We want a small four-wheel mecanum rover kit for schools and robot clubs. Teachers keep asking for something that goes sideways and spins on the spot without filling the whole table. We'd sell about 1,000 a year, and parts should cost us around $80 a kit. We're a small kit maker with a local moulding shop, and we can pay for a dozen small moulds at most. Customers build it with small hand tools and a soldering iron.

It should fit in a 250 x 170 x 90 mm box and weigh under 650 g. It runs on hard indoor floors from a 7.4 V rechargeable pack, half an hour a charge, and the pack charges in place. Flat out I want 0.1 to 0.25 m/s, so beginners can catch it. Leave 12 mm clear under the belly. It carries 0.1 kg on the nose, usually a sensor on a servo. The horn we sell has a 9 mm hub and four M3 holes on a 16.6 mm circle. Each wheel must report how far it has rolled, in steps of 20 mm or finer.

Pupils will lean a hand on it (say 20 N), leave it lying on its back, and grab a wheel for ten seconds while it drives. None of that may break it, and on its back no electronics should touch the table. It must program over USB with the Arduino tools and have the usual Arduino headers (2.54 mm pitch, rows 48.26 mm apart). It also needs places for the common radio modules with two rows of ten pins at 2 mm, 22 mm apart. Leave some room to solder small circuits and bolt things on.

---

**1. What the classroom does to it**

With payload the rover weighs about 0.65 kg, or 6.4 N, which is 1.6 N a wheel. A 20 N hand above one corner of the body raises the nearest wheel to about 17 N. With no hand on the rover, the floor can resist a wheel with about 1.6 N x 27 mm = 43 mN·m, even at a friction of 1. A pupil's hand can hold it fully, so motor stall sizes the gears, and the leaning hand sizes the shafts.

**2. The circuit board is the deck**

One choice is an aluminium plate with a smaller board on top. A 200 x 57 x 2 mm plate adds 62 g, which the mass limit would allow, but it is one more cut piece with its own spacers. The price decides: the FR4 board, 200 x 57 x 1.6 mm, is the chassis. Its width just carries a 7 mm washer on the gearbox screws at 25 mm either side of the middle.

A bare board is too soft for a hand. With 20 N at the middle of the 168.5 mm wheelbase it sags about 5 mm (FL³/48EI, E = 20 GPa), which is bad for solder joints. So two aluminium rails arch over it from end to end. The hand meets the rails, and their feet bring the load down near the axles.

- Rail, with the whole hand on one: 20 N x 169 mm / 4 = 845 N·mm on a 15 x 1.52 mm band with an M3 hole, about 18 MPa against a yield of some 190.
- Board at the front: 20 N x 16 mm between rail screws and gearbox screws, about 32 MPa if half the board's width, less the holes there, carries it; FR4 takes some 300 in bending.

The rails top out at 88.3 mm and the tallest terminal at 64.5 mm, so on its back the rover lies on metal. The height also leaves room for a servo on the nose.

**3. Two motors and ten gears under each end**

Motors lying end to end across the rover don't fit. Two size 130 motors with tabs and shafts take 2 x 37 mm, plus walls. At the full 170 mm width, wheels, hubs and encoders leave about 73 mm. So the motors lie lengthwise, side by side, 15.2 mm apart, and a crown gear turns the drive through 90 degrees.

The ratio is 38/8 x (42/12)³ = 203.7. A motor at 12,300 rpm gives 60 rpm and 0.17 m/s on 54 mm wheels. One 3.5 stage fewer gives 0.6 m/s, and one more gives 0.05 m/s; both miss the range. The train folds back and forth between two axes 13.5 mm apart, so one step-gear moulding serves two stages.

Torque at each wheel, with gears at 65%:

- rated: 0.7 mN·m x 203.7 x 0.65 = about 0.09 N·m, over twice what the floor can resist with no hand on the rover
- stall: 3.5 mN·m x 203.7 x 0.65 = 0.46 N·m

At stall the last mesh carries 0.46 / 0.0105 = 44 N. Its 3.8 mm face gives 44 / (3.8 x 0.5 x 0.4) = 58 MPa at the root, against acetal's yield of 65. The other stages' 1.8 mm face would see 122 MPa here and fail.

The output shaft is 3 mm steel hexagon in two brass eyelets about 20 mm apart. On the longer rear shaft 17 N acts 39 mm outside the bearing, or 47 mm when the floor touches a roller's outer end: 800 N·mm, or about 285 MPa, below C45's yield of some 340. The rear shafts are 5 mm longer than the front ones, for tracks of 120 and 110 mm.

**4. Wheels that only touch with rubber**

Each wheel has six rollers at 45 degrees, held between two aluminium plates with bent tabs. Moulded wheel sides in two hands would add two moulds to the ten already needed and use up the dozen. Laser-cut sheet needs none. Plates A and B differ only in hand, and the top rollers form an X, which lets the rover go sideways and spin on the spot; both are to be tested.

The rollers are barrels, 12 mm in the middle and 8.3 mm at the ends. Where one hands over to the next, the tread is still 26.8 mm from the axle, so the wheel drops only 0.2 mm. The tabs end about 0.5 mm inside the tread with all play taken up.

**5. Power, drivers and leads**

The motors' tabs leave 50 mm free under the deck. A two-cell pack of 37 x 30 x 10 mm hangs there on a plate, 4 mm below the board, clear of pin tails and driver heat. Its 0.45 Ah at an estimated 0.7 A lasts 39 minutes. A charger on the board fills it at 0.2 A from an adapter.

The motor windings limit the current: (8.4 − 1.4) / (6.7 + 1.15) = 0.9 A, against 2 A for each bridge. The main board drives the front motors. A shield on the Arduino headers drives the rear ones, which leaves the deck room for a 10 x 20 hole grid and two radio footprints.

Motor leads run round the deck's edge to screw terminals. Encoder leads plug in underneath. A ten-spoke disc on each output shaft cuts a light barrier every 170 / 10 = 17 mm of travel.

**6. How each piece is made**

- Main, shield and encoder boards: FR4, etched and drilled; the main board has four layers.
- Rails and wheel plates: 5052 aluminium, laser-cut and bent. Bends start clear of holes.
- Gear cases and nose spacers: moulded ABS. Cases are drawn along the shafts, with drafted walls.
- Gears and encoder discs: moulded acetal. Crown, step and final gears have gate pads off their thrust faces.
- Rollers: natural rubber cured on sawn brass sleeves.
- Roller axles: brass, cold-headed, then grooved.
- Wheel hubs: turned 6061 aluminium. Gear hubs: brass hexagon bar.
- Output shafts: C45 hexagon bar, sawn, ends turned, zinc plated.
- Battery plate: laser-cut ABS.
- Bought: motors, eyelets, idler pins, standoffs, spacers, connectors, power switch, fuses, light barriers, pack and fasteners.

**7. Building and servicing it**

1. Screw hub, plates and standoffs together; fit each roller with its axle and clip.
2. Push eyelets into the case parts. Stack both gear trains on the centre part, tighten the gear hubs' set screws, grease, and close the sides with three bolts.
3. Press on the pinions, snap in the motors and solder their leads.
4. Bolt the horn to the deck, its rear screw from below, and screw the servo to it through the deck's 9 mm hole. Bolt the rails' front feet to the deck, then the front gearbox, then the rear one through the rear feet.
5. Fit discs, encoder boards and wheels.
6. Add battery plate, shield, leads and pack.

A wheel comes off with one set screw. Windows in the case floor let a key reach the gear hub's screw. The pack is held by a hook-and-loop pad and a strap.

**8. Check against the brief**

- Box: met, 222 x 151 x 88 mm in 250 x 170 x 90.
- Mass: 550 g estimated, to be weighed.
- Speed: 0.17 m/s calculated, about 0.20 on a full pack and 0.13 at 6 V; to be tested.
- Half an hour, and charging in place: 39 minutes estimated, to be tested.
- Belly: met, 15.3 mm against 12.
- Nose load: met for the weight; the horn pattern is only 8 mm ahead of the front axle. The servo has to sit above the deck, since the gearbox is 2 mm below it, and no nut fits under the pattern's rear hole. The horn must be bolted on before the gearbox, with that hole's screw from below and its 1.65 mm head in the gap. So must the servo, whose centre screw also comes from below. A servo's current on the 5 V supply is to be tested.
- Wheel travel: met, 17 mm steps against 20, but without direction.
- 20 N hand: met by calculation for a push straight down. A sideways shove bends the rear shafts further and is to be tested, but about 6 N at the loaded wheel already brings them to yield (155 N·mm / 27 mm), so they need a stronger steel first.
- On its back: met for the rover itself, 23.8 mm to spare; missed if the servo and sensor on the nose stand more than 46 mm above the deck. Rails 12 mm lower would clear the terminals too, but leave only 34 mm there, and a standard servo takes about 43. So the sensor must sit beside it, not on top, and the height of both is to be measured.
- Held wheel: to be tested. The gear roots have little margin, the set screws on the shaft's flats are the next weak link, the gearbox's two ABS ears take the whole reaction, a stress still to be worked out, and a held motor turns about 5 W into heat with nothing in the program to time it out. So each motor's line has a resettable fuse on its board, which holds 0.25 A and trips at 0.5 A. A held motor draws 0.9 A on a full pack and about 0.6 A at 6 V. The fuse's own resistance, about 1 ohm, brings these down to 0.8 and 0.5 A, so a low pack may not trip it. The fuse resets once the motor is switched off; its trip time has to be tested on a full and a low pack. If the low one doesn't trip it, the program must time the motor out.
- USB: the main board's circuit has a USB bridge, and its socket is on the deck's rear edge, beside the charging jack and the power switch; programming is to be tested. The rear gearbox is 2 mm below, so all three are surface-mounted, without tails.
- Radio places: met, two, each with two rows of ten holes at 2 mm, 22 mm apart.
- Arduino headers: on the main board, but the rear motors' shield occupies them. Long-pin stacking sockets carry the rows up through it; digital sockets one pitch further in, beside plain pins, wouldn't take a second standard board. Still missed while all four wheels are driven: such a board lies 1 mm above the shield's terminals, too little for its own tails, and leaves 8.5 mm for the servo's plug, which takes about 14. Room for both has to be worked out. Such a board can't use D5 to D12 or A0 to A3, which the motors and encoders keep.
- Room for circuits and add-ons: met, by the grid and the rails' M3 holes. Over the front gearbox, solder tails must stay under 2 mm.
- Moulds: met, ten of the twelve allowed.
- Hand tools and a soldering iron: not shown. The press fits of pinions and eyelets have to be tried by hand, and who solders the surface-mounted parts has to be settled.
- Cost: not costed; the parts have to be priced against $80 a kit before release. The board as deck, the repeated step gear and the sheet-metal wheels serve it.

Still open: the hexagon shafts run on their corners in brass and will wear, so a running test has to show their life. Other trade-offs: the gear cases are open to dust. On soft carpet the wheel tabs may touch.

The room under a second board and the rear shafts' stronger steel aren't in the model below yet, and release waits for both.

design.py (build123d, millimetres) builds the pieces and their assembly, and ends with product, the parts list, where each made piece names the folder of its shop programs. Its other words: bodies: what moves as one, the first standing still; joins: how the copies of a body hold; joints: a tree, each at 0 in the pose drawn; flexible: thin and springy; couples: gears, screws, belts and cables; rolls: how it runs on the floor; cables: drawn only; order: each copy with the way it comes from, and how far; show: about six seconds of the product at work; along: threaded on before the wire is fixed; yearly: how many are made in a year; spec: the ratings, loads, sizes and flows of such a product; drives: what moves each axis; tools: tool points with their payload. Part 1 of 2:

FILE: design.py
"""Four-wheel mecanum rover whose circuit board is its chassis. The nose points to -x, the left side is -y."""

import functools
import math

from build123d import *


UP = (Align.CENTER, Align.CENTER, Align.MIN)
DOWN = (Align.CENTER, Align.CENTER, Align.MAX)
SHEET = 1.52  # rails and wheel plates
BEND_R = SHEET
M3_HOLE = 3.2
WASHER_T = 0.5

# ---- Wheels: z is the axle and points away from the rover
WHEEL_R = 27
ROLLERS = 6
ROLLER_ANGLE = 45
ROLLER_D, ROLLER_END_D, ROLLER_L = 12, 8.3, 26.6
ROLLER_CIRCLE = WHEEL_R - ROLLER_D / 2
SEAM_W, SEAM_DEEP = 0.5, 0.15  # the mould's parting line round each roller
SLEEVE_D, SLEEVE_BORE, SLEEVE_L = 4, 3, 27  # 0.56 of end play between the bent tabs
AXLE_D, AXLE_HOLE, AXLE_PLAY = 2.8, 3, 0.4
AXLE_HEAD_D, AXLE_HEAD_H, AXLE_DOME_H = 4.5, 0.6, 0.4
CLIP_GROOVE_D, CLIP_GROOVE_W, CLIP_T, AXLE_TIP = 1.9, 0.6, 0.5, 1  # DIN 6799 1.9
STANDOFF_L, STANDOFF_AF, STANDOFF_THREAD = 25, 5, 8
PLATE_FACE = STANDOFF_L / 2 + SHEET
PLATE_HOLE, SCREW_CIRCLE, WHEEL_SCREW_HOLE, WHEEL_SCREW_L = 12, 19, 2.7, 8
TAB_FACE = 15.3  # along the roller, from its middle to the outside of a tab
TAB_R, TAB_ROOT, TAB_CORNER = 3.1, (13.2, 19.5), 16  # end radius; ends of the bend and the far corner, out from the axle
TAB_TIP = 2.5  # beyond the roller's axle: 0.5 inside the tread with all play taken up, so only rubber meets the floor
RELIEF_W, RELIEF_L = 0.5, 0.8  # rounds the root of the notch beside each tab
HUB_FLANGE_D, HUB_FLANGE_T, HUB_PILOT_D, HUB_PILOT_L = 24, 2, 11.8, 1.5
HUB_BOSS_D, HUB_BOSS_L, HUB_SCREW_AT, HUB_SCREW_TURN = 9.5, 6.5, 4, 45
HUB_BORE, EDGE_BREAK = 3.5, 0.3  # takes the 3 mm hexagon
HUB_BORE_L = 8  # blind, so that the wheel stops on the shaft's end
SET_SCREW_D, SET_SCREW_L = 2.5, 3

# ---- Gear train: x runs from the output shaft to the motor, z outward along the shaft from the rover's middle
MODULE, TOOTH_PLAY = 0.5, 0.04
PINION_PRESSURE, SPUR_PRESSURE = 20, 25  # degrees; the spur stages' steeper flanks give thicker roots
PINION_TEETH, CROWN_TEETH, SMALL_TEETH, BIG_TEETH = 8, 38, 12, 42
PINION_SHIFT, SMALL_SHIFT = 0.35, 0.3
CROWN_RATIO, STEP_RATIO = CROWN_TEETH / PINION_TEETH, BIG_TEETH / SMALL_TEETH
RATIO = CROWN_RATIO * STEP_RATIO**3
IDLER_X = MODULE * (SMALL_TEETH + BIG_TEETH) / 2
SHAFT_AF, SHAFT_L, LONG_SHAFT_L = 3, 40, 45  # front and rear: they set the tracks, 110 and 120
SHAFT_STOP_T, SHAFT_FLOAT = 0.9, 0.2  # a web in the middle of the case stops both shafts
SHAFT_Z = SHAFT_STOP_T / 2 + SHAFT_FLOAT
IDLER_D, IDLER_L, GEAR_BORE = 3.5, 40, 3.6  # ISO 2338 pin
THRUST_D, THRUST_H, GEAR_FACE, SMALL_FACE = 5.6, 0.2, 1.8, 4.4
FINAL_FACE = 3.8  # the last mesh carries the wheel's torque
FINAL_CHAMFER = 0.8  # on the teeth's outer ends: they clear the idler's boss and the nose eyelets when the wheel pulls outward
WEB_THICK, WEB_DIAMETERS = 1.4, (8.6, 16.6)
GATES, GATE_CIRCLE, GATE_PAD_D = 3, 10, 1.8  # pads that keep the gates' scars off the thrust face
STEP_L = THRUST_H + GEAR_FACE + SMALL_FACE
CROWN_Z, CROWN_DISC, CROWN_TOOTH_H, CROWN_L, CROWN_RING = 3, 1.85, 0.95, 7.3, (9.2, 10.3)
END_PLAY = 0.1
FIRST_Z, SECOND_Z = 6.3, CROWN_Z + CROWN_L + END_PLAY
FINAL_Z = FIRST_Z + STEP_L + END_PLAY
SOCKET_D, SOCKET_FLOOR, SOCKET_TOP, SOCKET_GRIP = 13, 1.4, 3.2, 0.04  # the hexagon drives, and the stack shuts it in
GEAR_HUB_AF, GEAR_HUB_L, GEAR_HUB_SCREW_AT = 9.525, 5.5, 3.4  # 3/8 inch hexagon bar
GEAR_SPACER_D, GEAR_SPACER_L, GEAR_SPACER_Z = 5, 3, 3.2
PINION_L, PINION_BORE, PINION_X = 5, 1.96, 22  # a tighter bore would craze; the knurl on the motor's shaft carries the torque and is drawn plain
EYELET_D, EYELET_L, EYELET_FLANGE_D, EYELET_FLANGE_T = 4.4, 2.2, 6, 0.4
EYELET_SEAT, EYELET_SEAT_L, SHAFT_HOLE = 4.36, 2.4, 3.8
MOTOR_D, MOTOR_FLATS, MOTOR_L, MOTOR_CAP, MOTOR_TABS, MOTOR_TAB_AT = 20.1, 15.1, 25, 5, 3, 6.6  # size 130
MOTOR_SHAFT_D, MOTOR_SHAFT_L, MOTOR_BOSS_D, MOTOR_BOSS_H = 2, 9, 6.1, 1.6
MOTOR_X, MOTOR_Z, MOTOR_PLAY, MOTOR_TONGUE = 31, 7.6, 0.1, (9.2, 0.85)

# ---- Gear case, in the train's frame with y up
DRAFT, SHUT_OFF = 0.75, 3.5  # of walls, and of steps where the mould's halves slide shut
CASE_TOP, CASE_BOTTOM, CASE_WALL, CASE_SIDE, CASE_WAIST = 11.3, -11.7, 1.8, 22, 17.2
SHOULDER_X = (20, 23.2)  # the side wall slants in to the motors
ROOF_X, ROOF_T = (21.6, 40), 1.5
BLOCK_X, BLOCK_Y, BULKHEAD_T = 23.6, 4.8, 1.5
FLOOR_X, WINDOWS, WINDOW_Z = -7.5, ((-4.6, 4.8), (8.7, 18.2)), (3, 18.6)  # a key reaches the gear hub's set screw through them
WEB_T, CRADLE_Y = 2, 9.3
ARM_ROOT, ARM_TIP, ARM_X = 6.5, 4.5, (49, 58)
HOOK_Z, HOOK_LAND, FINGER_H = 14.4, 0.4, 2  # the finger tab is a cored block
FACET = ((7.4, CASE_WAIST), (CASE_TOP, 11.8))
NOSE_OUTLINE = ((-8.5, CASE_TOP), (-13.6, 8), (-15.7, 0), (-14.8, -8.2), (-9, CASE_BOTTOM))
NOSE_SEATS = [(-IDLER_X * math.cos(math.radians(a)), IDLER_X * math.sin(math.radians(a))) for a in (0, 31)]
NOSE_BOLT, CASE_BOLTS = (-12.6, -7), ((27.3, 7.6), (27.3, -7.6))
NOSE_BOLT_SEAT, CASE_BOLT_SEAT, NOSE_BOLT_L, CASE_BOLT_L, BOLT_NOTCH, NOSE_NOTCH = 18.4, 15.6, 40, 35, 5.8, 2.9  # both notches keep an M3 nut from turning
BOSS_D, OUTPUT_BOSS_D, BOSS_OUT = 6.2, 7.2, 24
NOSE_GAP, OUTPUT_SEAT_Z, IDLER_SEAT = (5.5, 17.3), 2.7, 3.55
NOSE_SPACER_D, NOSE_SPACER_PIN_D, NOSE_SPACER_PIN, NOSE_SPACER_SLOT = 4.8, 3.55, 2.5, (1.8, 7)  # its pins slide into the eyelets
EAR_X, EAR_T, EAR_R, EAR_BASE, EAR_SLOT_L = 8, 2.5, 3.4, (3, 13.6), 4

# ---- Encoders, in the train's frame
DISC_D, DISC_T, DISC_Z, DISC_RIM, DISC_SPOKES, DISC_SPOKE_W = 20, 1.6, 29, 1.3, 10, 1.4
DISC_HUB_D, DISC_HUB_L = 6, DISC_Z - BOSS_OUT - SHAFT_FLOAT  # pushed home to the case's boss, the disc runs clear in the fork
DISC_PLAY, DISC_GRIP, DISC_GRIP_L, DISC_FINGERS, DISC_SLIT = 0.06, 0.09, 2.5, 3, 1  # only the tips of the slit hub grip: it slides on with about 15 N
SENSOR_Z, SENSOR_T, SENSOR_X, SENSOR_W = 24.5, 1, (4.2, 21), 12.6
SENSOR_PEG_X, SENSOR_PEG_D, SENSOR_PEG_HOLE = 13, 1.8, 2
SENSOR_SCREW_X, SENSOR_SCREW_HOLE, SENSOR_PILOT, SENSOR_BOSS_D = 17.8, 2.4, 1.7, 4.4
SENSOR_LEAD = [(12.5 + 2 * k, 4 + k) for k in (-1, 0, 1)]  # ground, 5 V, signal
FORK_X, FORK_W, FORK_H, FORK_GAP, FORK_DEEP = (6.8, 12.4), 4.2, 8, 4, 4  # the light barrier round the disc's rim
FORK_PINS_X, FORK_PIN_W, FORK_TAIL = 9.5, 0.45, 2.2

# ---- Main board
BOARD_L, BOARD_W, BOARD_T, NOSE_R = 200, 57, 1.6, 13
SPACER_L, SPACER_D = 2, 6
EAR_Z = WHEEL_R + CASE_TOP
BOARD_Z = EAR_Z + SPACER_L
BOARD_TOP = BOARD_Z + BOARD_T
BOLT_Y, RAIL_BOLT_X, FRONT_BOLT_X, REAR_BOLT_X, CHASSIS_SCREW_L = 25, -88.6, -72.5, 80, 10
HORN_X, HORN_D, HORN_CIRCLE = -88.6, 9, 16.6  # servo horn pattern
NOSE_SLOT_Y, NOSE_SLOT_L = 9.2, 13
HOLDER_HOLES_X = (-71.5, -14.5)
PITCH, PIN_HOLE = 2.54, 1
GRID_X, GRID_COLUMNS, GRID_ROWS = -56, 10, 20
RADIO_X, RADIO_ROWS, RADIO_PITCH, RADIO_HOLE, BREAKOUT_ROWS = -29.4, (-26.2, -4.2, 4.2, 26.2), 2, 0.8, (-23.2, -7.5, 7.5, 23.2)  # XBee
HEADER_Y, HEADER_X = 9.5 * PITCH, 17.2  # Arduino shield pattern: the rows, and pins D0 and A5
DIGITAL_X = (HEADER_X + 3.5 * PITCH, HEADER_X + 12.1 * PITCH)
ANALOG_X, POWER_X, SHIELD_POWER_X = HEADER_X + 2.5 * PITCH, HEADER_X + 10.5 * PITCH, HEADER_X + 9.5 * PITCH
SOCKET_H, SOCKET_W, CONTACT_H, SOCKET_TAIL, STACK_TAIL = 8.5, 2.5, 2, 2.8, 10.1
PIN_W, PIN_OUT, PIN_TAIL, PIN_BAR = 0.64, 6, 2.6, 2.5
LAMP_HEADER, CHARGER_HEADER, JUMPER = (95.7, -23.4), (96.3, 22.4), (5, 2.4, 6.5)
BRIDGE_PORT = (64.4, -10.6)  # four empty holes on the USB bridge's handshake lines
# On the deck's rear edge, surface-mount, as the rear gearbox is 2 below: y; length, width and height of the body
USB_SOCKET, CHARGING_JACK, POWER_SWITCH = (-8, 9.2, 7.7, 4), (4, 14.5, 9, 11), (-17.5, 3.5, 7, 3.5)
TERMINAL_PITCH, TERMINAL_FRONT, TERMINAL_BACK, TERMINAL_H, TERMINAL_HOLE, TERMINAL_WIRE_Z = 5, 4, 3.6, 10, 1.3, 3.2
TERMINAL_AT = (0.5, 24.5)
TERMINAL_SLOT, TERMINAL_DOVETAIL, TERMINAL_DOVETAIL_Y = (1.4, 1.2, 5), (0.5, 1, 6.4), (-2.9, 2.2)  # slots down the back; tongues and grooves that join blocks in a row
ENCODER_SOCKET_X, ENCODER_SOCKET_Y = (-10, 22), 17.5  # under the board
BATTERY_SOCKET, BATTERY_PIN_HOLE, BATTERY_PEG_X, BATTERY_PEG_HOLE = (90.6, 13.5), 1.2, 7.18, 1.7  # Molex Nano-Fit, which bears all four motors stalled
# Lead connectors: poles, pitch, pin, its tail under the seat; the housing's back and mouth from the pins, its width and height
NANO_FIT, JST_SH = (2, 2.5, 0.64, 2.6, -0.9, 10.38, 5.94, 4.3), (3, 1, 0.4, 0, -0.4, 4.55, 5, 2.9)
PLUG_OUT, PLUG_PLAY, SOCKET_WALL = 2, 0.05, 0.5
MOTOR_LEAD_D, ENCODER_LEAD_D = 1.3, 0.8  # AWG 24 and 28

PACK, PACK_R, PACK_AT, PAD, STRAP_W, STRAP_T = (37, 30, 10), 2, (8, 9), (35, 25, 2), 10, 1
TRAY_GAP, TRAY_T = 4, 1.5  # air and a plate keep the pack from the driver's heat and from the pins' tails
TRAY_RIM, TRAY_LUG_R, TRAY_BOLTS = 2, 4, ((HOLDER_HOLES_X[1], 0), (25.5, -10.5))
TRAY_Z = BOARD_Z - TRAY_GAP - TRAY_T
PACK_TOP = TRAY_Z - PAD[2]

# ---- Motor shield
SHIELD_X, SHIELD_W, SHIELD_R = (12.5, 68.5), 54, 1.5
SERVO_HEADER = (ANALOG_X, 15.2)  # ground, 5 V and A0 to A5 on one grid: it takes the servo's plug, as the shield covers the main board's servo pins
SHIELD_Z = BOARD_TOP + SOCKET_H + PIN_BAR  # the stacking pins stop as far above the sockets as a header's bar would
SHIELD_TOP = SHIELD_Z + BOARD_T
SHIELD_TERMINAL_X, SHIELD_SUPPLY_Y = 64, 21.5
SUPPLY_HEADER = (54, 20.5)  # its two jumpers give the shield's bridge VIN
MOTOR_FUSE = (3.2, 1.6, 0.8)  # 1206, one beside each motor's terminals
MOTOR_FUSES_AT = [(TERMINAL_AT[0], s * 17, BOARD_TOP) for s in (-1, 1)] + [(57, s * 5, SHIELD_TOP) for s in (-1, 1)]

# ---- Rails, in the rover's frame
RAIL_Y = BOARD_W / 2 + BEND_R  # inner face
RAIL_TOP, RAIL_BAND, RAIL_CORNER_R = 88.3, 15, 5  # high enough for a servo on the nose when the rover lies on its back
RAIL_NOSE_Z, RAIL_ARCH_X, RAIL_WINDOW_X = 49.6, (-26.5, 59), (-24, 48)
RAIL_FEET, FOOT_Y = ((-94, -81), (66.5, 87.5)), 19
RAIL_HOLES = [(-89.2, 46.2), *[(-25 + 41 * k, RAIL_TOP - 5) for k in range(3)]]

# ---- The four drives: x of the axle, way to the motor, side, wheel's distance from the middle, its angle as it stands
FRONT_X, REAR_X = FRONT_BOLT_X - EAR_X, REAR_BOLT_X + EAR_X
FRONT_TRACK, REAR_TRACK = [2 * (SHAFT_Z + length - HUB_BORE_L + HUB_BOSS_L + HUB_FLANGE_T + PLATE_FACE) for length in (SHAFT_L, LONG_SHAFT_L)]
DRIVES = {
    "front left": (FRONT_X, 1, -1, FRONT_TRACK / 2, -39),
    "front right": (FRONT_X, 1, 1, FRONT_TRACK / 2, -124),
    "rear left": (REAR_X, -1, -1, REAR_TRACK / 2, 61),
    "rear right": (REAR_X, -1, 1, REAR_TRACK / 2, 15),
}


def polar(radius, degrees):
    return radius * math.cos(math.radians(degrees)), radius * math.sin(math.radians(degrees))


# ======================================================================== Wheels

TAB_SHARP = (TAB_FACE - PLATE_FACE * math.cos(math.radians(ROLLER_ANGLE))) / math.sin(math.radians(ROLLER_ANGLE))
TAB_SETBACK = (BEND_R + SHEET) * math.tan(math.radians(ROLLER_ANGLE / 2))
TAB_BEND_Y = TAB_SHARP - TAB_SETBACK  # where the plate's flat ends
TAB_REACH = (TAB_FACE * math.sin(math.radians(ROLLER_ANGLE)) - TAB_SHARP) / math.cos(math.radians(ROLLER_ANGLE)) - TAB_SETBACK  # from the bend to the axle


def plate_star():
    """The flat middle of a wheel plate, with a relief at the root of each tab."""
    with BuildSketch() as star:
        corners = [(TAB_ROOT[1], TAB_BEND_Y), (TAB_ROOT[0] - RELIEF_W, TAB_BEND_Y), (TAB_ROOT[0] - RELIEF_W, TAB_BEND_Y + RELIEF_L)]
        Polygon(*[Vector(c).rotate(Axis.Z, k * 360 / ROLLERS) for k in range(ROLLERS) for c in corners], align=None)
        with PolarLocations(0, ROLLERS):
            with Locations((TAB_ROOT[0] - RELIEF_W / 2, TAB_BEND_Y)):
                Circle(RELIEF_W / 2, mode=Mode.SUBTRACT)
        Circle(PLATE_HOLE / 2, mode=Mode.SUBTRACT)
        with PolarLocations(SCREW_CIRCLE / 2, 4):
            Circle(WHEEL_SCREW_HOLE / 2, mode=Mode.SUBTRACT)
    return star.sketch


def plate_tab():
    """A tab beyond its bend, which ends on the x axis."""
    centre = ROLLER_CIRCLE + TAB_TIP - TAB_R
    with BuildSketch() as tab:
        with BuildLine():
            edge = Polyline((centre, TAB_REACH + TAB_R), (TAB_CORNER, TAB_REACH + TAB_R), (TAB_ROOT[0], 0), (TAB_ROOT[1], 0), (centre, TAB_REACH - TAB_R))
            ThreePointArc(edge @ 1, (centre + TAB_R, TAB_REACH), edge @ 0)
        make_face()
        fillet(tab.vertices().group_by(Axis.Y)[-1].sort_by(Axis.X)[0], 1.5)
        with Locations((ROLLER_CIRCLE, TAB_REACH)):
            Circle(AXLE_HOLE / 2, mode=Mode.SUBTRACT)
    return tab.sketch


@functools.cache
def make_wheel_plate_a():
    """Outer face on z = 0, tabs bent down."""
    bend = Axis((0, TAB_BEND_Y, -SHEET - BEND_R), (-1, 0, 0))
    with BuildPart() as arm:
        with BuildSketch(Plane.XZ.offset(-TAB_BEND_Y)):
            with Locations((TAB_ROOT[0], -SHEET)):
                Rectangle(TAB_ROOT[1] - TAB_ROOT[0], SHEET, align=Align.MIN)
        revolve(axis=bend, revolution_arc=ROLLER_ANGLE)
        extrude(plate_tab().translate((0, TAB_BEND_Y, 0)).rotate(bend, ROLLER_ANGLE), SHEET, dir=Vector(0, 0, -1).rotate(Axis.X, -ROLLER_ANGLE))
    with BuildPart() as plate:
        extrude(plate_star(), SHEET, dir=(0, 0, -1))
        with PolarLocations(0, ROLLERS):
            add(arm.part)
    return plate.part


def make_wheel_plate_b():
    with BuildPart() as plate:
        add(make_wheel_plate_a())
        mirror(about=Plane.XZ, mode=Mode.REPLACE)
    return plate.part


def make_roller():
    """The barrel follows the wheel's round outline."""
    with BuildPart() as roller:
        with BuildSketch(Plane.XZ):
            with BuildLine():
                tread = ThreePointArc((ROLLER_END_D / 2, -ROLLER_L / 2), (ROLLER_D / 2, 0), (ROLLER_END_D / 2, ROLLER_L / 2))
                Polyline(tread @ 1, (SLEEVE_D / 2, ROLLER_L / 2), (SLEEVE_D / 2, -ROLLER_L / 2), tread @ 0)
            make_face()
            Polygon((ROLLER_D / 2 - SEAM_DEEP, 0), (ROLLER_D / 2, -SEAM_W / 2), (ROLLER_D / 2, SEAM_W / 2), align=None, mode=Mode.SUBTRACT)
        revolve(axis=Axis.Z)
    return roller.part


def make_roller_sleeve():
    with BuildPart() as sleeve:
        Cylinder(SLEEVE_D / 2, SLEEVE_L)
        Hole(SLEEVE_BORE / 2)
    return sleeve.part


AXLE_GROOVE_Z = 2 * TAB_FACE + AXLE_PLAY
AXLE_L = AXLE_GROOVE_Z + CLIP_GROOVE_W + AXLE_TIP


def make_roller_axle():
    """Head on z = 0, shank down."""
    with BuildPart() as axle:
        Cylinder(AXLE_HEAD_D / 2, AXLE_HEAD_H, align=UP)
        Cylinder(AXLE_D / 2, AXLE_HEAD_H + AXLE_DOME_H, align=UP)
        Cylinder(AXLE_D / 2, AXLE_L, align=DOWN)
        fillet(axle.edges().group_by(Axis.Z)[-1], EDGE_BREAK)
        chamfer(axle.edges().group_by(Axis.Z)[0], EDGE_BREAK)
        with BuildSketch(Plane.XY.offset(-AXLE_GROOVE_Z)):
            Circle(AXLE_D)
            Circle(CLIP_GROOVE_D / 2, mode=Mode.SUBTRACT)
        extrude(amount=-CLIP_GROOVE_W, mode=Mode.SUBTRACT)
    return axle.part


def make_wheel_hub():
    """The flange bears on the plate at z = 0; its pilot centres the wheel."""
    with BuildPart() as hub:
        Cylinder(HUB_PILOT_D / 2, HUB_PILOT_L, align=UP)
        Cylinder(HUB_FLANGE_D / 2, HUB_FLANGE_T, align=DOWN)
        Cylinder(HUB_BOSS_D / 2, HUB_FLANGE_T + HUB_BOSS_L, align=DOWN)
        with Locations((0, 0, -HUB_FLANGE_T - HUB_BOSS_L)):
            Cylinder(HUB_BORE / 2, HUB_BORE_L, align=UP, mode=Mode.SUBTRACT)
        rims = hub.edges().filter_by(GeomType.CIRCLE).group_by(Axis.Z)
        chamfer(rims[0] + rims[-1], EDGE_BREAK)
        with PolarLocations(SCREW_CIRCLE / 2, 4):
            Hole(WHEEL_SCREW_HOLE / 2)
        with BuildSketch(Plane((0, 0, -HUB_FLANGE_T - HUB_SCREW_AT), z_dir=polar(1, HUB_SCREW_TURN))):
            Circle(SET_SCREW_D / 2)
        extrude(amount=HUB_BOSS_D, mode=Mode.SUBTRACT)
    return hub.part


# ======================================================================== Gears and shafts


def involute(angle):
    return math.tan(angle) - angle


def half_tooth(teeth, shift, pressure_angle, radius):
    """Half the angle that a tooth takes at this radius, in radians."""
    pressure, pitch_r = math.radians(pressure_angle), MODULE * teeth / 2
    thickness = MODULE * (math.pi / 2 + 2 * shift * math.tan(pressure)) - TOOTH_PLAY
    return thickness / (2 * pitch_r) + involute(pressure) - involute(math.acos(min(1, pitch_r * math.cos(pressure) / radius)))


@functools.cache
def gear_outline(teeth, shift, pressure_angle, addendum):
    """Involute teeth, the first on the x axis."""
    pitch_r = MODULE * teeth / 2
    root, tip = pitch_r + MODULE * (shift - 1.25), pitch_r + MODULE * (shift + addendum)
    start = max(root, pitch_r * math.cos(math.radians(pressure_angle)))
    flank = (start, 0.6 * start + 0.4 * tip, tip)

    def point(tooth, side, radius):
        return polar(radius, tooth * 360 / teeth + side * math.degrees(half_tooth(teeth, shift, pressure_angle, radius)))

    with BuildSketch() as outline:
        with BuildLine():
            for k in range(teeth):
                for side in (-1, 1):
                    ThreePointArc(*[point(k, side, r) for r in flank])
                    if root < start:
                        Line(point(k, side, root), point(k, side, start))
                Line(point(k, -1, tip), point(k, 1, tip))
                Line(point(k, 1, root), point(k + 1, -1, root))
        make_face()
    return outline.sketch


def big_teeth():
    return gear_outline(BIG_TEETH, -SMALL_SHIFT, SPUR_PRESSURE, 1)


def small_teeth():
    return gear_outline(SMALL_TEETH, SMALL_SHIFT, SPUR_PRESSURE, 0.9)


def crown_section(radius):
    """Across a crown tooth: the rack that the pinion rolls on at this radius."""
    rolling = radius / CROWN_RATIO
    slope = math.tan(math.acos(MODULE * PINION_TEETH / 2 * math.cos(math.radians(PINION_PRESSURE)) / rolling))
    half = rolling * (math.pi / PINION_TEETH - half_tooth(PINION_TEETH, PINION_SHIFT, PINION_PRESSURE, rolling)) - TOOTH_PLAY
    root, tip = [(half + (MOTOR_Z - CROWN_Z - z - rolling) * slope, z) for z in (CROWN_DISC, CROWN_DISC + CROWN_TOOTH_H)]
    with BuildSketch(Plane.YZ.offset(radius)) as section:
        Polygon(root, tip, (-tip[0], tip[1]), (-root[0], root[1]), align=None)
    return section.sketch


def make_pinion():
    with BuildPart() as pinion:
        extrude(gear_outline(PINION_TEETH, PINION_SHIFT, PINION_PRESSURE, 0.8), PINION_L, dir=(0, 0, 1))
        Hole(PINION_BORE / 2)
    return pinion.part


def make_crown_gear():
    with BuildPart() as tooth:
        loft([crown_section(r) for r in CROWN_RING], ruled=True)
    with BuildPart() as gear:
        Cylinder(THRUST_D / 2, CROWN_DISC, align=UP)
        with PolarLocations(GATE_CIRCLE / 2, GATES):
            Cylinder(GATE_PAD_D / 2, CROWN_DISC, align=UP)
        with Locations((0, 0, CROWN_DISC)):
            Cylinder(CROWN_RING[1] + 0.2, CROWN_DISC - 2 * THRUST_H, align=DOWN)
        with PolarLocations(0, CROWN_TEETH):
            add(tooth.part)
        extrude(small_teeth().translate((0, 0, CROWN_DISC)), CROWN_L - CROWN_DISC, dir=(0, 0, 1))
        Hole(GEAR_BORE / 2)
    return gear.part


def big_wheel(face, recess_from):
    """42 teeth on a thrust face, with a thinned web."""
    with BuildPart() as wheel:
        Cylinder(THRUST_D / 2, THRUST_H, align=UP)
        with PolarLocations(GATE_CIRCLE / 2, GATES):
            Cylinder(GATE_PAD_D / 2, THRUST_H, align=UP)
        extrude(big_teeth().translate((0, 0, THRUST_H)), face, dir=(0, 0, 1))
        with BuildSketch(Plane.XY.offset(THRUST_H + WEB_THICK)):
            Circle(WEB_DIAMETERS[1] / 2)
            Circle(recess_from / 2, mode=Mode.SUBTRACT)
        extrude(amount=face, mode=Mode.SUBTRACT)
    return wheel.part


def make_step_gear():
    with BuildPart() as gear:
        add(big_wheel(GEAR_FACE, WEB_DIAMETERS[0]))
        extrude(small_teeth().translate((0, 0, THRUST_H + GEAR_FACE)), SMALL_FACE, dir=(0, 0, 1))
        Hole(GEAR_BORE / 2)
    return gear.part


def hexagon(across_flats):
    """A flat faces +x."""
    with BuildSketch() as section:
        RegularPolygon(across_flats / 2, 6, major_radius=False, rotation=30)
    return section.sketch


def make_final_gear():
    tip, end = MODULE * (BIG_TEETH / 2 + 1 - SMALL_SHIFT), THRUST_H + FINAL_FACE
    with BuildPart() as gear:
        add(big_wheel(FINAL_FACE, SOCKET_D))
        with BuildSketch(Plane.XZ):
            Polygon((tip - FINAL_CHAMFER, end), (tip + FINAL_CHAMFER, end - 2 * FINAL_CHAMFER), (tip + FINAL_CHAMFER, end), align=None)
        revolve(axis=Axis.Z, mode=Mode.SUBTRACT)
        with Locations((0, 0, SOCKET_TOP)):
            Cylinder(SOCKET_D / 2 + 1, FINAL_FACE, align=UP, mode=Mode.SUBTRACT)  # clears the set screw
        extrude(hexagon(GEAR_HUB_AF - SOCKET_GRIP).translate((0, 0, SOCKET_FLOOR)), FINAL_FACE, mode=Mode.SUBTRACT)
        Hole(GEAR_BORE / 2)
    return gear.part


def hexagon_bar(across_flats, length, end_chamfer):
    """Cut from bar, with both ends turned."""
    with BuildPart() as bar:
        Cylinder(across_flats * 0.6, length, align=UP)
        chamfer(bar.edges().filter_by(GeomType.CIRCLE), across_flats * 0.1 + end_chamfer)
        extrude(hexagon(across_flats), length, mode=Mode.INTERSECT)
    return bar.part


def make_gear_hub():
    with BuildPart() as hub:
        add(hexagon_bar(GEAR_HUB_AF, GEAR_HUB_L, 0.1))
        Hole(HUB_BORE / 2)
        with BuildSketch(Plane((0, 0, GEAR_HUB_SCREW_AT), z_dir=(1, 0, 0))):
            Circle(SET_SCREW_D / 2)
        extrude(amount=GEAR_HUB_AF, mode=Mode.SUBTRACT)
    return hub.part


def make_output_shaft():
    with BuildPart() as shaft:
        add(hexagon_bar(SHAFT_AF, SHAFT_L, EDGE_BREAK))
    return shaft.part


def make_long_output_shaft():
    with BuildPart() as shaft:
        add(hexagon_bar(SHAFT_AF, LONG_SHAFT_L, EDGE_BREAK))
    return shaft.part


NOSE_SPACER_L = NOSE_GAP[1] - NOSE_GAP[0] - 2 * EYELET_FLANGE_T  # the nose bolt clamps it between the eyelets


def make_nose_spacer():
    """Fills a shaft position that the low gearing doesn't use, and dowels the case."""
    with BuildPart() as spacer:
        Cylinder(NOSE_SPACER_D / 2, NOSE_SPACER_L)
        Cylinder(NOSE_SPACER_PIN_D / 2, NOSE_SPACER_L + 2 * NOSE_SPACER_PIN)
        rims = spacer.edges().filter_by(GeomType.CIRCLE).group_by(Axis.Z)
        chamfer(rims[0] + rims[-1], EDGE_BREAK)
        with BuildSketch(Plane.YZ.offset(0.7), Plane.YZ.rotated((0, 0, 180)).offset(0.7)):
            Rectangle(*NOSE_SPACER_SLOT)
        extrude(amount=NOSE_SPACER_D, mode=Mode.SUBTRACT)
    return spacer.part


def disc_slide_bore():
    """From the disc's outer face down to the gripping tips."""
    with BuildPart() as bore:
        extrude(hexagon(SHAFT_AF + DISC_PLAY).translate((0, 0, DISC_T)), DISC_T + DISC_HUB_L - DISC_GRIP_L, dir=(0, 0, -1))
    return bore.part


def make_encoder_disc():
    """Its hub points down, to the gearbox, and is slit at every other corner of the hexagon."""
    with BuildPart() as disc:
        with BuildSketch():
            Circle(DISC_D / 2)
            Circle(DISC_D / 2 - DISC_RIM, mode=Mode.SUBTRACT)
            Circle(DISC_HUB_D / 2 + DISC_RIM / 2)
            with PolarLocations(DISC_D / 4, DISC_SPOKES):
                Rectangle(DISC_D / 2 - DISC_RIM, DISC_SPOKE_W)
        extrude(amount=DISC_T)
        Cone(DISC_HUB_D / 2 - 0.1, DISC_HUB_D / 2, DISC_HUB_L, align=DOWN)
        extrude(hexagon(SHAFT_AF - DISC_GRIP), DISC_HUB_L, both=True, mode=Mode.SUBTRACT)
        add(disc_slide_bore(), mode=Mode.SUBTRACT)
        with BuildSketch():
            with PolarLocations(DISC_HUB_D / 2, DISC_FINGERS, start_angle=30):
                Rectangle(DISC_HUB_D, DISC_SLIT)
        extrude(amount=-DISC_HUB_L, taper=-DRAFT, mode=Mode.SUBTRACT)
    return disc.part


# ======================================================================== Gear case


def prism(points, wide, narrow, neutral, lean=DRAFT):
    """Drafted, from the height of its wide end to that of its narrow end; the outline holds at the neutral height."""
    way = 1 if narrow > wide else -1
    with BuildPart() as block:
        with BuildSketch(Plane.XY.offset(wide)):
            Polygon(*points, align=None)
        extrude(amount=abs(narrow - wide), dir=(0, 0, way))
        draft([f for f in block.faces() if abs(f.normal_at().Z) < 0.5], Plane((0, 0, neutral), z_dir=(0, 0, way)), lean)
    return block.part


def boss(at, diameter, root, tip, lean=DRAFT):
    """A drafted round boss between two heights."""
    with BuildPart() as cone:
        with Locations(Plane((*at, root), x_dir=(0, 1, 0), z_dir=(0, 0, tip - root))):
            Cone(diameter / 2, diameter / 2 - abs(tip - root) * math.tan(math.radians(lean)), abs(tip - root), align=UP)
    return cone.part


def cored_hole(at, diameter, parting, lean=DRAFT):
    """A through hole that widens both ways from where its two core pins meet."""
    wide = diameter + 2 * BOSS_OUT * math.tan(math.radians(lean))
    with BuildPart() as pins:
        for end in (-BOSS_OUT, BOSS_OUT):
            add(boss(at, wide, parting + end, parting, lean))
    return pins.part


def across(points, reach=20):
    """An outline in x and z, through the whole height of the case."""
    with BuildPart() as block:
        with BuildSketch(Plane.XZ):
            Polygon(*points, align=None)
        extrude(amount=reach, both=True)
    return block.part


def box_corners(x0, x1, y0, y1):
    return [(x0, y0), (x1, y0), (x1, y1), (x0, y1)]


FLOOR_Y, ROOF_Y, FAR = CASE_BOTTOM + ROOF_T, CASE_TOP - ROOF_T, 20
GEAR_ROOM = [(-FAR, -FAR), (FLOOR_X, -FAR), (FLOOR_X, FLOOR_Y), (BLOCK_X, FLOOR_Y), (BLOCK_X, -BLOCK_Y), (MOTOR_X - BULKHEAD_T, -BLOCK_Y),
             (MOTOR_X - BULKHEAD_T, BLOCK_Y), (BLOCK_X, BLOCK_Y), (BLOCK_X, ROOF_Y), (ROOF_X[0], ROOF_Y), (ROOF_X[0], FAR), (-FAR, FAR)]
SIDE_PROFILE = [(-2 * FAR, CASE_SIDE), (SHOULDER_X[0], CASE_SIDE), (SHOULDER_X[1], CASE_WAIST), (4 * FAR, CASE_WAIST)]
WALL_INSIDE, HOOK_X = CASE_SIDE - CASE_WALL, MOTOR_X + MOTOR_L + MOTOR_PLAY
BOLT_SEATS = [(NOSE_BOLT, NOSE_BOLT_SEAT), *[(at, CASE_BOLT_SEAT) for at in CASE_BOLTS]]


def motor_room():
    with BuildPart() as room:
        with BuildSketch(Plane.YZ.offset(MOTOR_X - 1)):
            with Locations((0, MOTOR_Z)):
                Circle(MOTOR_D / 2 + MOTOR_PLAY)
                Rectangle(2 * MOTOR_D, MOTOR_FLATS + 2 * MOTOR_PLAY, mode=Mode.INTERSECT)
        extrude(amount=HOOK_X - MOTOR_X + 1)
        lean = MOTOR_Z * math.tan(math.radians(DRAFT))
        add(across([(MOTOR_X + lean, -MOTOR_Z), (MOTOR_X - lean, MOTOR_Z), (MOTOR_X + lean, 3 * MOTOR_Z), (0, 3 * MOTOR_Z), (0, -MOTOR_Z)]), mode=Mode.SUBTRACT)
        with Locations(Plane((MOTOR_X, 0, MOTOR_Z), z_dir=(-1, 0, 0))):
            Cylinder(MOTOR_BOSS_D / 2 + MOTOR_PLAY / 2, BULKHEAD_T + 0.5, align=UP)  # centres the motor's boss
    return room.part


def nose_corner(reach):
    """The corner of the case round the nose bolt, up to two flats of a hexagon at this distance."""
    (x, y), corner = NOSE_BOLT, reach / math.cos(math.radians(30))
    return [(-2 * FAR, -2 * FAR), (x + reach, -2 * FAR), (x + reach, y + corner / 2), (x, y + corner), (-2 * FAR, y + corner)]


@functools.cache
def side_case_body():
    """A side of the case before its notches and holes: the wall, with roof, floor and bosses standing inward from it."""
    arm = [(ROOF_X[1], -ARM_ROOT), (ARM_X[0], -ARM_TIP), (ARM_X[1], -ARM_TIP), (ARM_X[1], ARM_TIP), (ARM_X[0], ARM_TIP), (ROOF_X[1], ARM_ROOT)]
    with BuildPart() as room:
        add(prism(GEAR_ROOM, 0, WALL_INSIDE, WALL_INSIDE))
        add(across([(x - 1, z - CASE_WALL) for x, z in SIDE_PROFILE] + [(4 * FAR, 2 * FAR), (-2 * FAR, 2 * FAR)], 2 * FAR), mode=Mode.SUBTRACT)
        add(prism(nose_corner(NOSE_NOTCH + 2), CASE_SIDE, NOSE_GAP[1], CASE_SIDE), mode=Mode.SUBTRACT)
    with BuildPart() as case:
        add(prism([*NOSE_OUTLINE, (ROOF_X[1], CASE_BOTTOM), *arm, (ROOF_X[1], CASE_TOP)], CASE_SIDE, MOTOR_Z, CASE_SIDE))
        add(across([*SIDE_PROFILE[1:], (4 * FAR, 2 * FAR), (SHOULDER_X[0], 2 * FAR)]), mode=Mode.SUBTRACT)
        add(room.part, mode=Mode.SUBTRACT)
        for x0, x1 in WINDOWS:
            add(prism(box_corners(x0, x1, -FAR, FLOOR_Y + 1), 0, WINDOW_Z[1], WINDOW_Z[1]), mode=Mode.SUBTRACT)
        add(motor_room(), mode=Mode.SUBTRACT)
        # the hook that snaps behind the motor, with its lead-in
        add(across([(HOOK_X - 1, 0), (HOOK_X - 1, HOOK_Z), (HOOK_X + HOOK_LAND, HOOK_Z), (HOOK_X + HOOK_LAND + 3, HOOK_Z + 2.2), (HOOK_X + HOOK_LAND + 3, 0)]), mode=Mode.SUBTRACT)
        for seat in NOSE_SEATS:
            add(boss(seat, BOSS_D, CASE_SIDE, NOSE_GAP[1]))
        add(boss(NOSE_BOLT, BOSS_D, CASE_SIDE, MOTOR_Z))
        add(boss((IDLER_X, 0), BOSS_D, WALL_INSIDE, SECOND_Z + STEP_L + END_PLAY))
    return case.part


@functools.cache
def side_case_notches():
    """What is taken from the outside: the seats of the bolts' heads and nuts, and the facets along the motor."""
    (y0, z0), (y1, z1) = FACET
    with BuildPart() as facets:
        with BuildSketch(Plane.YZ.offset(MOTOR_X)):
            for s in (-1, 1):
                Polygon((s * (2 * y0 - y1), 2 * z0 - z1), (s * (2 * y1 - y0), 2 * z1 - z0), (s * 2 * FAR, 2 * z1 - z0), (s * 2 * FAR, 2 * z0 - z1), align=None)
        extrude(amount=3 * FAR)
        add(prism(box_corners(MOTOR_X + 0.3, 4 * FAR, -2 * FAR, 2 * FAR), CASE_SIDE, 0, CASE_WAIST, SHUT_OFF), mode=Mode.INTERSECT)
    with BuildPart() as notches:
        add(facets.part)
        add(prism(nose_corner(NOSE_NOTCH), BOSS_OUT, NOSE_BOLT_SEAT, NOSE_BOLT_SEAT, SHUT_OFF))
        with BuildSketch(Plane.XY.offset(CASE_BOLT_SEAT)):
            with Locations(*[(x, y + math.copysign(4.65, y)) for x, y in CASE_BOLTS]):
                SlotCenterToCenter(10, BOLT_NOTCH, rotation=90)
        extrude(amount=3, taper=-SHUT_OFF)
    return notches.part


def ear_slot():
    with BuildSketch(Plane((EAR_X, CASE_TOP - EAR_T, BOLT_Y), x_dir=(0, 0, 1), z_dir=(0, 1, 0))) as slot:
        SlotOverall(EAR_SLOT_L, M3_HOLE)
    return slot.sketch


@functools.cache
def make_gear_case_side_a():
    with BuildPart() as case:
        add(side_case_body())
        add(side_case_notches(), mode=Mode.SUBTRACT)
        for seat in NOSE_SEATS:
            add(boss(seat, BOSS_D, CASE_SIDE, BOSS_OUT))
        add(boss((0, 0), OUTPUT_BOSS_D, CASE_SIDE, BOSS_OUT))
        chamfer(case.edges().group_by(Axis.Z)[-1], EDGE_BREAK)
        add(boss((SENSOR_SCREW_X, 0), SENSOR_BOSS_D - 0.2, CASE_SIDE, SENSOR_Z))
        add(boss((SENSOR_PEG_X, 0), SENSOR_BOSS_D - 1, CASE_SIDE, SENSOR_Z))
        add(boss((SENSOR_PEG_X, 0), SENSOR_PEG_D, SENSOR_Z, SENSOR_Z + SENSOR_T - END_PLAY))
        add(prism(box_corners(ARM_X[0], ARM_X[1] - 0.3, 0.3 - ARM_TIP, ARM_TIP - 0.3), CASE_WAIST, CASE_WAIST + FINGER_H, CASE_WAIST))
        add(prism(box_corners(ARM_X[0] + 1.5, HOOK_X - 0.5, 1.8 - ARM_TIP, ARM_TIP - 1.8), HOOK_Z, CASE_WAIST - 0.1, CASE_WAIST), mode=Mode.SUBTRACT)
        with BuildSketch(Plane.XZ.offset(-CASE_TOP)):  # the ear
            with BuildLine():
                left, right = [(EAR_X + x, BOLT_Y + z) for x, z in (polar(EAR_R, 150), polar(EAR_R, 35))]
                Polyline(left, (EAR_BASE[0], CASE_SIDE), (EAR_BASE[1], CASE_SIDE), right)
                ThreePointArc(right, (EAR_X, BOLT_Y + EAR_R + 0.2), left)
            make_face()
        extrude(amount=EAR_T, dir=(0, -1, 0))
        extrude(ear_slot(), EAR_T, dir=(0, 1, 0), mode=Mode.SUBTRACT)
        Cylinder(EYELET_SEAT / 2, BOSS_OUT, align=UP, mode=Mode.SUBTRACT)
        with Locations(*NOSE_SEATS):
            Cylinder(EYELET_SEAT / 2, NOSE_GAP[1] + EYELET_SEAT_L, align=UP, mode=Mode.SUBTRACT)
        for seat in NOSE_SEATS:
            add(cored_hole(seat, SHAFT_HOLE, CASE_SIDE, 2 * DRAFT), mode=Mode.SUBTRACT)
        for at, seat in BOLT_SEATS:
            add(cored_hole(at, M3_HOLE, seat), mode=Mode.SUBTRACT)
        with Locations((IDLER_X, 0)):
            Cylinder(IDLER_SEAT / 2, IDLER_L / 2 + 2 * END_PLAY, align=UP, mode=Mode.SUBTRACT)
        with Locations((SENSOR_SCREW_X, 0, SENSOR_Z)):
            Cylinder(SENSOR_PILOT / 2, SENSOR_Z - WALL_INSIDE, align=DOWN, mode=Mode.SUBTRACT)
    return case.part


def make_gear_case_side_b():
    with BuildPart() as case:
        add(make_gear_case_side_a())
        mirror(about=Plane.XY, mode=Mode.REPLACE)
    return case.part


def make_gear_case_centre():
    with BuildPart() as case:
        add(prism([*NOSE_OUTLINE, (ROOF_X[1], CASE_BOTTOM), (ROOF_X[1], CASE_TOP)], 0, MOTOR_Z, 0))
        add(prism(GEAR_ROOM, CASE_SIDE, WEB_T / 2, WEB_T / 2), mode=Mode.SUBTRACT)
        for x0, x1 in WINDOWS:
            add(prism(box_corners(x0, x1, -FAR, FLOOR_Y + 1), CASE_SIDE, WINDOW_Z[0], WINDOW_Z[0]), mode=Mode.SUBTRACT)
        add(motor_room(), mode=Mode.SUBTRACT)
        add(prism(box_corners(MOTOR_X + BULKHEAD_T, HOOK_X, -CRADLE_Y, CRADLE_Y), MOTOR_Z, 0, 0), mode=Mode.SUBTRACT)  # cores out the cradles
        for seat in NOSE_SEATS:
            add(boss(seat, BOSS_D, 0, NOSE_GAP[0]))
        add(boss(NOSE_BOLT, BOSS_D, 0, MOTOR_Z))
        add(boss((0, 0), OUTPUT_BOSS_D, 0, OUTPUT_SEAT_Z))
        add(boss((IDLER_X, 0), BOSS_D, 0, CROWN_Z - END_PLAY))
        with Locations(*[(*seat, NOSE_GAP[0]) for seat in NOSE_SEATS]):
            Cylinder(EYELET_SEAT / 2, EYELET_SEAT_L, align=DOWN, mode=Mode.SUBTRACT)
        for at, diameter in [*[(seat, SHAFT_HOLE) for seat in NOSE_SEATS], *[(at, M3_HOLE) for at, _ in BOLT_SEATS]]:
            add(cored_hole(at, diameter, 0), mode=Mode.SUBTRACT)
        with Locations((0, 0, SHAFT_STOP_T / 2)):
            Cylinder(EYELET_SEAT / 2, OUTPUT_SEAT_Z, align=UP, mode=Mode.SUBTRACT)
        mirror(about=Plane.XY)
        with Locations((IDLER_X, 0)):
            Hole(IDLER_SEAT / 2)
    return case.part


# ======================================================================== Rails and boards

RAIL_BEND_Z = BOARD_Z + BEND_R  # where the side's flat begins


def rail_side():
    """The arch above its two bends, in x and height."""
    (front0, front1), (rear0, rear1) = RAIL_FEET
    corners = [(front0, RAIL_NOSE_Z), (RAIL_ARCH_X[0], RAIL_TOP), (RAIL_ARCH_X[1], RAIL_TOP)]
    window = [(x, RAIL_TOP - RAIL_BAND) for x in RAIL_WINDOW_X]
    with BuildSketch() as side:
        Polygon((front0, RAIL_BEND_Z), (front1, RAIL_BEND_Z), *window, (rear0, RAIL_BEND_Z), (rear1, RAIL_BEND_Z), *corners[::-1], align=None)
        fillet([v for v in side.vertices() if v.Y > RAIL_BEND_Z + 1 and abs(v.Y - window[0][1]) > 1], RAIL_CORNER_R)
        fillet([v for v in side.vertices() if abs(v.Y - window[0][1]) < 0.01], 1.5)
        with Locations(*RAIL_HOLES):
            Circle(M3_HOLE / 2, mode=Mode.SUBTRACT)
    return side.sketch


def rail_feet():
    """The two feet beyond their bends, in x and y."""
    with BuildSketch() as feet:
        for x0, x1 in RAIL_FEET:
            Polygon(*box_corners(x0, x1, FOOT_Y, RAIL_Y - BEND_R), align=None)
        fillet(feet.vertices().group_by(Axis.Y)[0], 2)
        with Locations((RAIL_BOLT_X, BOLT_Y), (REAR_BOLT_X, BOLT_Y)):
            Circle(M3_HOLE / 2, mode=Mode.SUBTRACT)
    return feet.sketch


@functools.cache
def make_right_rail():
    with BuildPart() as rail:
        extrude(Plane.XZ.offset(-RAIL_Y) * rail_side(), SHEET, dir=(0, 1, 0))
        with BuildSketch(Plane.XZ.offset(BEND_R - RAIL_Y)):
            for x0, x1 in RAIL_FEET:
                Polygon(*box_corners(x0, x1, BOARD_Z - SHEET, BOARD_Z), align=None)
        revolve(axis=Axis((0, RAIL_Y - BEND_R, RAIL_BEND_Z), (1, 0, 0)), revolution_arc=90)
        extrude(Plane.XY.offset(BOARD_Z) * rail_feet(), SHEET, dir=(0, 0, -1))
    return rail.part


def make_left_rail():
    with BuildPart() as rail:
        add(make_right_rail())
        mirror(about=Plane.XZ, mode=Mode.REPLACE)
    return rail.part


def row(middle, count, pitch=PITCH):
    return [middle + (k - (count - 1) / 2) * pitch for k in range(count)]


CHASSIS_BOLTS = [(x, s * BOLT_Y) for x in (RAIL_BOLT_X, FRONT_BOLT_X, REAR_BOLT_X) for s in (-1, 1)]
SPARE_HOLES = [(HORN_X + x, y) for x, y in (polar(HORN_CIRCLE / 2, 90 * k) for k in range(4))] + [(HOLDER_HOLES_X[0], 0)]
BATTERY_PINS_Y = row(BATTERY_SOCKET[1], *NANO_FIT[:2])  # minus, plus
# Each strip of pins: x of its middle, y, number of pins
MAIN_SOCKETS = [(DIGITAL_X[0], -HEADER_Y, 8), (DIGITAL_X[1], -HEADER_Y, 8), (ANALOG_X, HEADER_Y, 6), (POWER_X, HEADER_Y, 8)]
SHIELD_HEADERS = [*MAIN_SOCKETS[:3], (SHIELD_POWER_X, HEADER_Y, 6)]
JUMPER_STRIPS, SUPPLY_PINS = [(*LAMP_HEADER, 2), (*CHARGER_HEADER, 2)], [(SUPPLY_HEADER[0], y, 3) for y in row(SUPPLY_HEADER[1], 2)]
SERVO_PINS, ANALOG_LANDS = [(SERVO_HEADER[0], y, 6) for y in row(SERVO_HEADER[1], 3)], [(ANALOG_X, HEADER_Y - PITCH, 6)]
BRIDGE_PORT_HOLES = [(BRIDGE_PORT[0], y) for y in row(BRIDGE_PORT[1], 4)]
FORK_PINS = [(x, y) for y in row(0, 2)[::-1] for x in row(FORK_PINS_X, 2)]  # anode, cathode, collector, emitter


def pin_holes(strips):
    return [(x, y) for middle, y, count in strips for x in row(middle, count)]


def make_main_board():
    with BuildPart() as board:
        with BuildSketch() as outline:
            Rectangle(BOARD_L, BOARD_W)
            fillet(outline.vertices().group_by(Axis.X)[0], NOSE_R)
            with Locations((HORN_X, 0)):
                Circle(HORN_D / 2, mode=Mode.SUBTRACT)
            with Locations(*[(HORN_X - HORN_CIRCLE / 2, s * NOSE_SLOT_Y) for s in (-1, 1)]):
                SlotOverall(NOSE_SLOT_L, M3_HOLE - 0.2, rotation=90, mode=Mode.SUBTRACT)
            with Locations(*CHASSIS_BOLTS, *TRAY_BOLTS, *SPARE_HOLES):
                Circle(M3_HOLE / 2, mode=Mode.SUBTRACT)
            grid = [(GRID_X, y, GRID_COLUMNS) for y in row(0, GRID_ROWS)]
            with Locations(*pin_holes(MAIN_SOCKETS + JUMPER_STRIPS + grid + [(RADIO_X, y, 10) for y in BREAKOUT_ROWS]), *BRIDGE_PORT_HOLES):
                Circle(PIN_HOLE / 2, mode=Mode.SUBTRACT)
            with Locations(*[(x, y) for y in RADIO_ROWS for x in row(RADIO_X, 10, RADIO_PITCH)]):
                Circle(RADIO_HOLE / 2, mode=Mode.SUBTRACT)
            with Locations(*[(x, s * TERMINAL_AT[1]) for s in (-1, 1) for x in row(TERMINAL_AT[0], 2, TERMINAL_PITCH)]):
                Circle(TERMINAL_HOLE / 2, mode=Mode.SUBTRACT)
            for x, diameter in ((0, BATTERY_PIN_HOLE), (BATTERY_PEG_X, BATTERY_PEG_HOLE)):
                with Locations(*[(BATTERY_SOCKET[0] + x, y) for y in BATTERY_PINS_Y]):
                    Circle(diameter / 2, mode=Mode.SUBTRACT)
        extrude(amount=BOARD_T)
    return board.part


def make_shield_board():
    with BuildPart() as board:
        with BuildSketch():
            with Locations((sum(SHIELD_X) / 2, 0)):
                RectangleRounded(SHIELD_X[1] - SHIELD_X[0], SHIELD_W, SHIELD_R)
            with Locations(*pin_holes(SHIELD_HEADERS + SUPPLY_PINS + SERVO_PINS + ANALOG_LANDS)):
                Circle(PIN_HOLE / 2, mode=Mode.SUBTRACT)
            with Locations(*[(SHIELD_TERMINAL_X, y) for y in row(0, 4, TERMINAL_PITCH) + row(SHIELD_SUPPLY_Y, 2, TERMINAL_PITCH)]):
                Circle(TERMINAL_HOLE / 2, mode=Mode.SUBTRACT)
        extrude(amount=BOARD_T)
    return board.part

def make_encoder_board():
    with BuildPart() as board:
        with BuildSketch():
            with Locations((sum(SENSOR_X) / 2, 0)):
                RectangleRounded(SENSOR_X[1] - SENSOR_X[0], SENSOR_W, 1)
            with Locations((SENSOR_PEG_X, 0)):
                Circle(SENSOR_PEG_HOLE / 2, mode=Mode.SUBTRACT)
            with Locations((SENSOR_SCREW_X, 0)):
                Circle(SENSOR_SCREW_HOLE / 2, mode=Mode.SUBTRACT)
            with Locations(*SENSOR_LEAD, *FORK_PINS):
                Circle(RADIO_HOLE / 2, mode=Mode.SUBTRACT)
        extrude(amount=SENSOR_T)
    return board.part


def make_battery_plate():
    """A lug for each screw, and a notch in each long edge for the strap."""
    with BuildPart() as plate:
        with BuildSketch() as outline:
            with Locations(PACK_AT):
                Rectangle(PACK[0], PACK[1] + 2 * TRAY_RIM)
                with GridLocations(1, PACK[1] + 2 * TRAY_RIM, 1, 2):
                    Rectangle(STRAP_W + 2 * TRAY_RIM, 2 * TRAY_RIM, mode=Mode.SUBTRACT)
            for bolt in TRAY_BOLTS:
                SlotCenterPoint((Vector(bolt) + Vector(PACK_AT)) / 2, bolt, 2 * TRAY_LUG_R)
            fillet([v for v in outline.vertices() if all(math.dist((v.X, v.Y), bolt) > TRAY_LUG_R + 0.01 for bolt in TRAY_BOLTS)], TRAY_T / 2)
            with Locations(*TRAY_BOLTS):
                Circle(M3_HOLE / 2, mode=Mode.SUBTRACT)
        extrude(amount=TRAY_T)
    return plate.part


# ======================================================================== Bought parts


def motor_section(shrink=0):
    with BuildSketch() as section:
        Circle((MOTOR_D - shrink) / 2)
        Rectangle(2 * MOTOR_D, MOTOR_FLATS - shrink, mode=Mode.INTERSECT)
    return section.sketch


def motor_tongues():
    """The can's flats run on over the cap, and are crimped to it."""
    with BuildPart() as tongues:
        with Locations((0, 0, -MOTOR_L)):
            with GridLocations(1, MOTOR_FLATS - MOTOR_TONGUE[1], 1, 2):
                Box(*MOTOR_TONGUE, MOTOR_CAP, align=UP)
    return tongues.part


def make_motor():
    """The can's front on z = 0."""
    with BuildPart() as can:
        extrude(motor_section(), MOTOR_CAP - MOTOR_L)
        fillet(can.faces().sort_by(Axis.Z)[-1].edges(), 0.9)
        Cylinder(MOTOR_BOSS_D / 2, MOTOR_BOSS_H, align=UP)
        add(motor_tongues())
        Cylinder(MOTOR_SHAFT_D / 2 + 0.02, 2 * MOTOR_BOSS_H + 2, mode=Mode.SUBTRACT)
    return can.part


def make_motor_cap():
    with BuildPart() as cap:
        extrude(motor_section(0.4).translate((0, 0, -MOTOR_L)), MOTOR_CAP)
        add(motor_tongues(), mode=Mode.SUBTRACT)
        with Locations((0, 0, -MOTOR_L)):
            Box(MOTOR_D + 0.6, 2.4, MOTOR_CAP, align=UP)  # a rib over each brush
            Cylinder(4.5, MOTOR_TABS * 0.7, align=DOWN)  # rear bearing
            with GridLocations(2 * MOTOR_TAB_AT, 1, 2, 1):
                Box(0.4, 2, MOTOR_TABS, align=DOWN)  # terminals
    return cap.part


def make_motor_shaft():
    with BuildPart() as shaft:
        with Locations((0, 0, MOTOR_SHAFT_L)):
            Cylinder(MOTOR_SHAFT_D / 2, MOTOR_SHAFT_L + MOTOR_BOSS_H + 0.9, align=DOWN)
        chamfer(shaft.edges().group_by(Axis.Z)[-1], 0.2)
    return shaft.part


def make_eyelet():
    """Flange on z = 0, barrel down."""
    with BuildPart() as eyelet:
        Cylinder(EYELET_FLANGE_D / 2, EYELET_FLANGE_T, align=UP)
        Cylinder(EYELET_D / 2, EYELET_L, align=DOWN)
        Hole(GEAR_BORE / 2)
    return eyelet.part


def make_standoff():
    with BuildPart() as standoff:
        add(hexagon_bar(STANDOFF_AF, STANDOFF_L, 0))
        with Locations((0, 0, 0), (0, 0, STANDOFF_L - STANDOFF_THREAD)):
            Cylinder(1.25, STANDOFF_THREAD, align=UP, mode=Mode.SUBTRACT)
    return standoff.part


def screw(d, length, head_d, head_h, rim, crown_d, key=0):
    """A round head on z = 0, with a hexagon socket or, without a key size, a cross recess."""
    with BuildPart() as body:
        with BuildSketch(Plane.XZ):
            with BuildLine():
                Polyline((crown_d / 2, head_h), (0, head_h), (0, -length), (0.38 * d, -length), (d / 2, 0.12 * d - length), (d / 2, 0), (head_d / 2, 0), (head_d / 2, rim))
                SagittaArc((head_d / 2, rim), (crown_d / 2, head_h), -0.04 * head_d)
            make_face()
        revolve(axis=Axis.Z)
        with BuildSketch(Plane.XY.offset(head_h)):
            if key:
                add(hexagon(key))
            else:
                Rectangle(d, d / 5)
                Rectangle(d / 5, d)
        extrude(amount=-0.6 * head_h, mode=Mode.SUBTRACT)
    return body.part


def make_wheel_screw():
    return screw(2.5, WHEEL_SCREW_L, 4.7, 1.4, 0.2, 1.9, key=1.5)


def make_chassis_screw():
    return screw(3, CHASSIS_SCREW_L, 5.7, 1.65, 0.25, 2.4, key=2)


def make_case_bolt():
    return screw(3, CASE_BOLT_L, 5.6, 2.4, 1, 3.2)


def make_nose_bolt():
    return screw(3, NOSE_BOLT_L, 5.6, 2.4, 1, 3.2)


def make_encoder_screw():
    return screw(2.2, 6.5, 4.2, 1.8, 0.9, 2.8)


def make_set_screw():
    with BuildPart() as grub:
        Cylinder(SET_SCREW_D / 2, SET_SCREW_L, align=DOWN)
        chamfer(grub.edges().group_by(Axis.Z)[0], 0.3)
        extrude(hexagon(1.3), -1.2, mode=Mode.SUBTRACT)
    return grub.part


def make_nut():
    with BuildPart() as nut:
        add(hexagon_bar(5.5, 2.4, 0))
        Hole(1.5)
    return nut.part


def ring(outside, bore, height):
    with BuildPart() as part:
        Cylinder(outside / 2, height, align=UP)
        Hole(bore / 2)
    return part.part


def make_washer():
    return ring(7, M3_HOLE, WASHER_T)


def make_rear_spacer():
    return ring(7, M3_HOLE, WASHER_T)


def make_front_spacer():
    return ring(SPACER_D, M3_HOLE, SPACER_L)


def make_gear_spacer():
    return ring(GEAR_SPACER_D, GEAR_BORE, GEAR_SPACER_L)


def make_battery_spacer():
    return ring(SPACER_D, M3_HOLE, TRAY_GAP)


def make_idler_shaft():
    with BuildPart() as pin:
        Cylinder(IDLER_D / 2, IDLER_L, align=UP)
        chamfer(pin.edges().filter_by(GeomType.CIRCLE), IDLER_D / 10)
    return pin.part


def make_axle_clip():
    """Open toward +x."""
    with BuildPart() as clip:
        with BuildSketch():
            Circle(2.25)
            Circle(CLIP_GROOVE_D / 2, mode=Mode.SUBTRACT)
            Rectangle(3, 1.6, align=(Align.MIN, Align.CENTER), mode=Mode.SUBTRACT)
        extrude(amount=CLIP_T)
    return clip.part
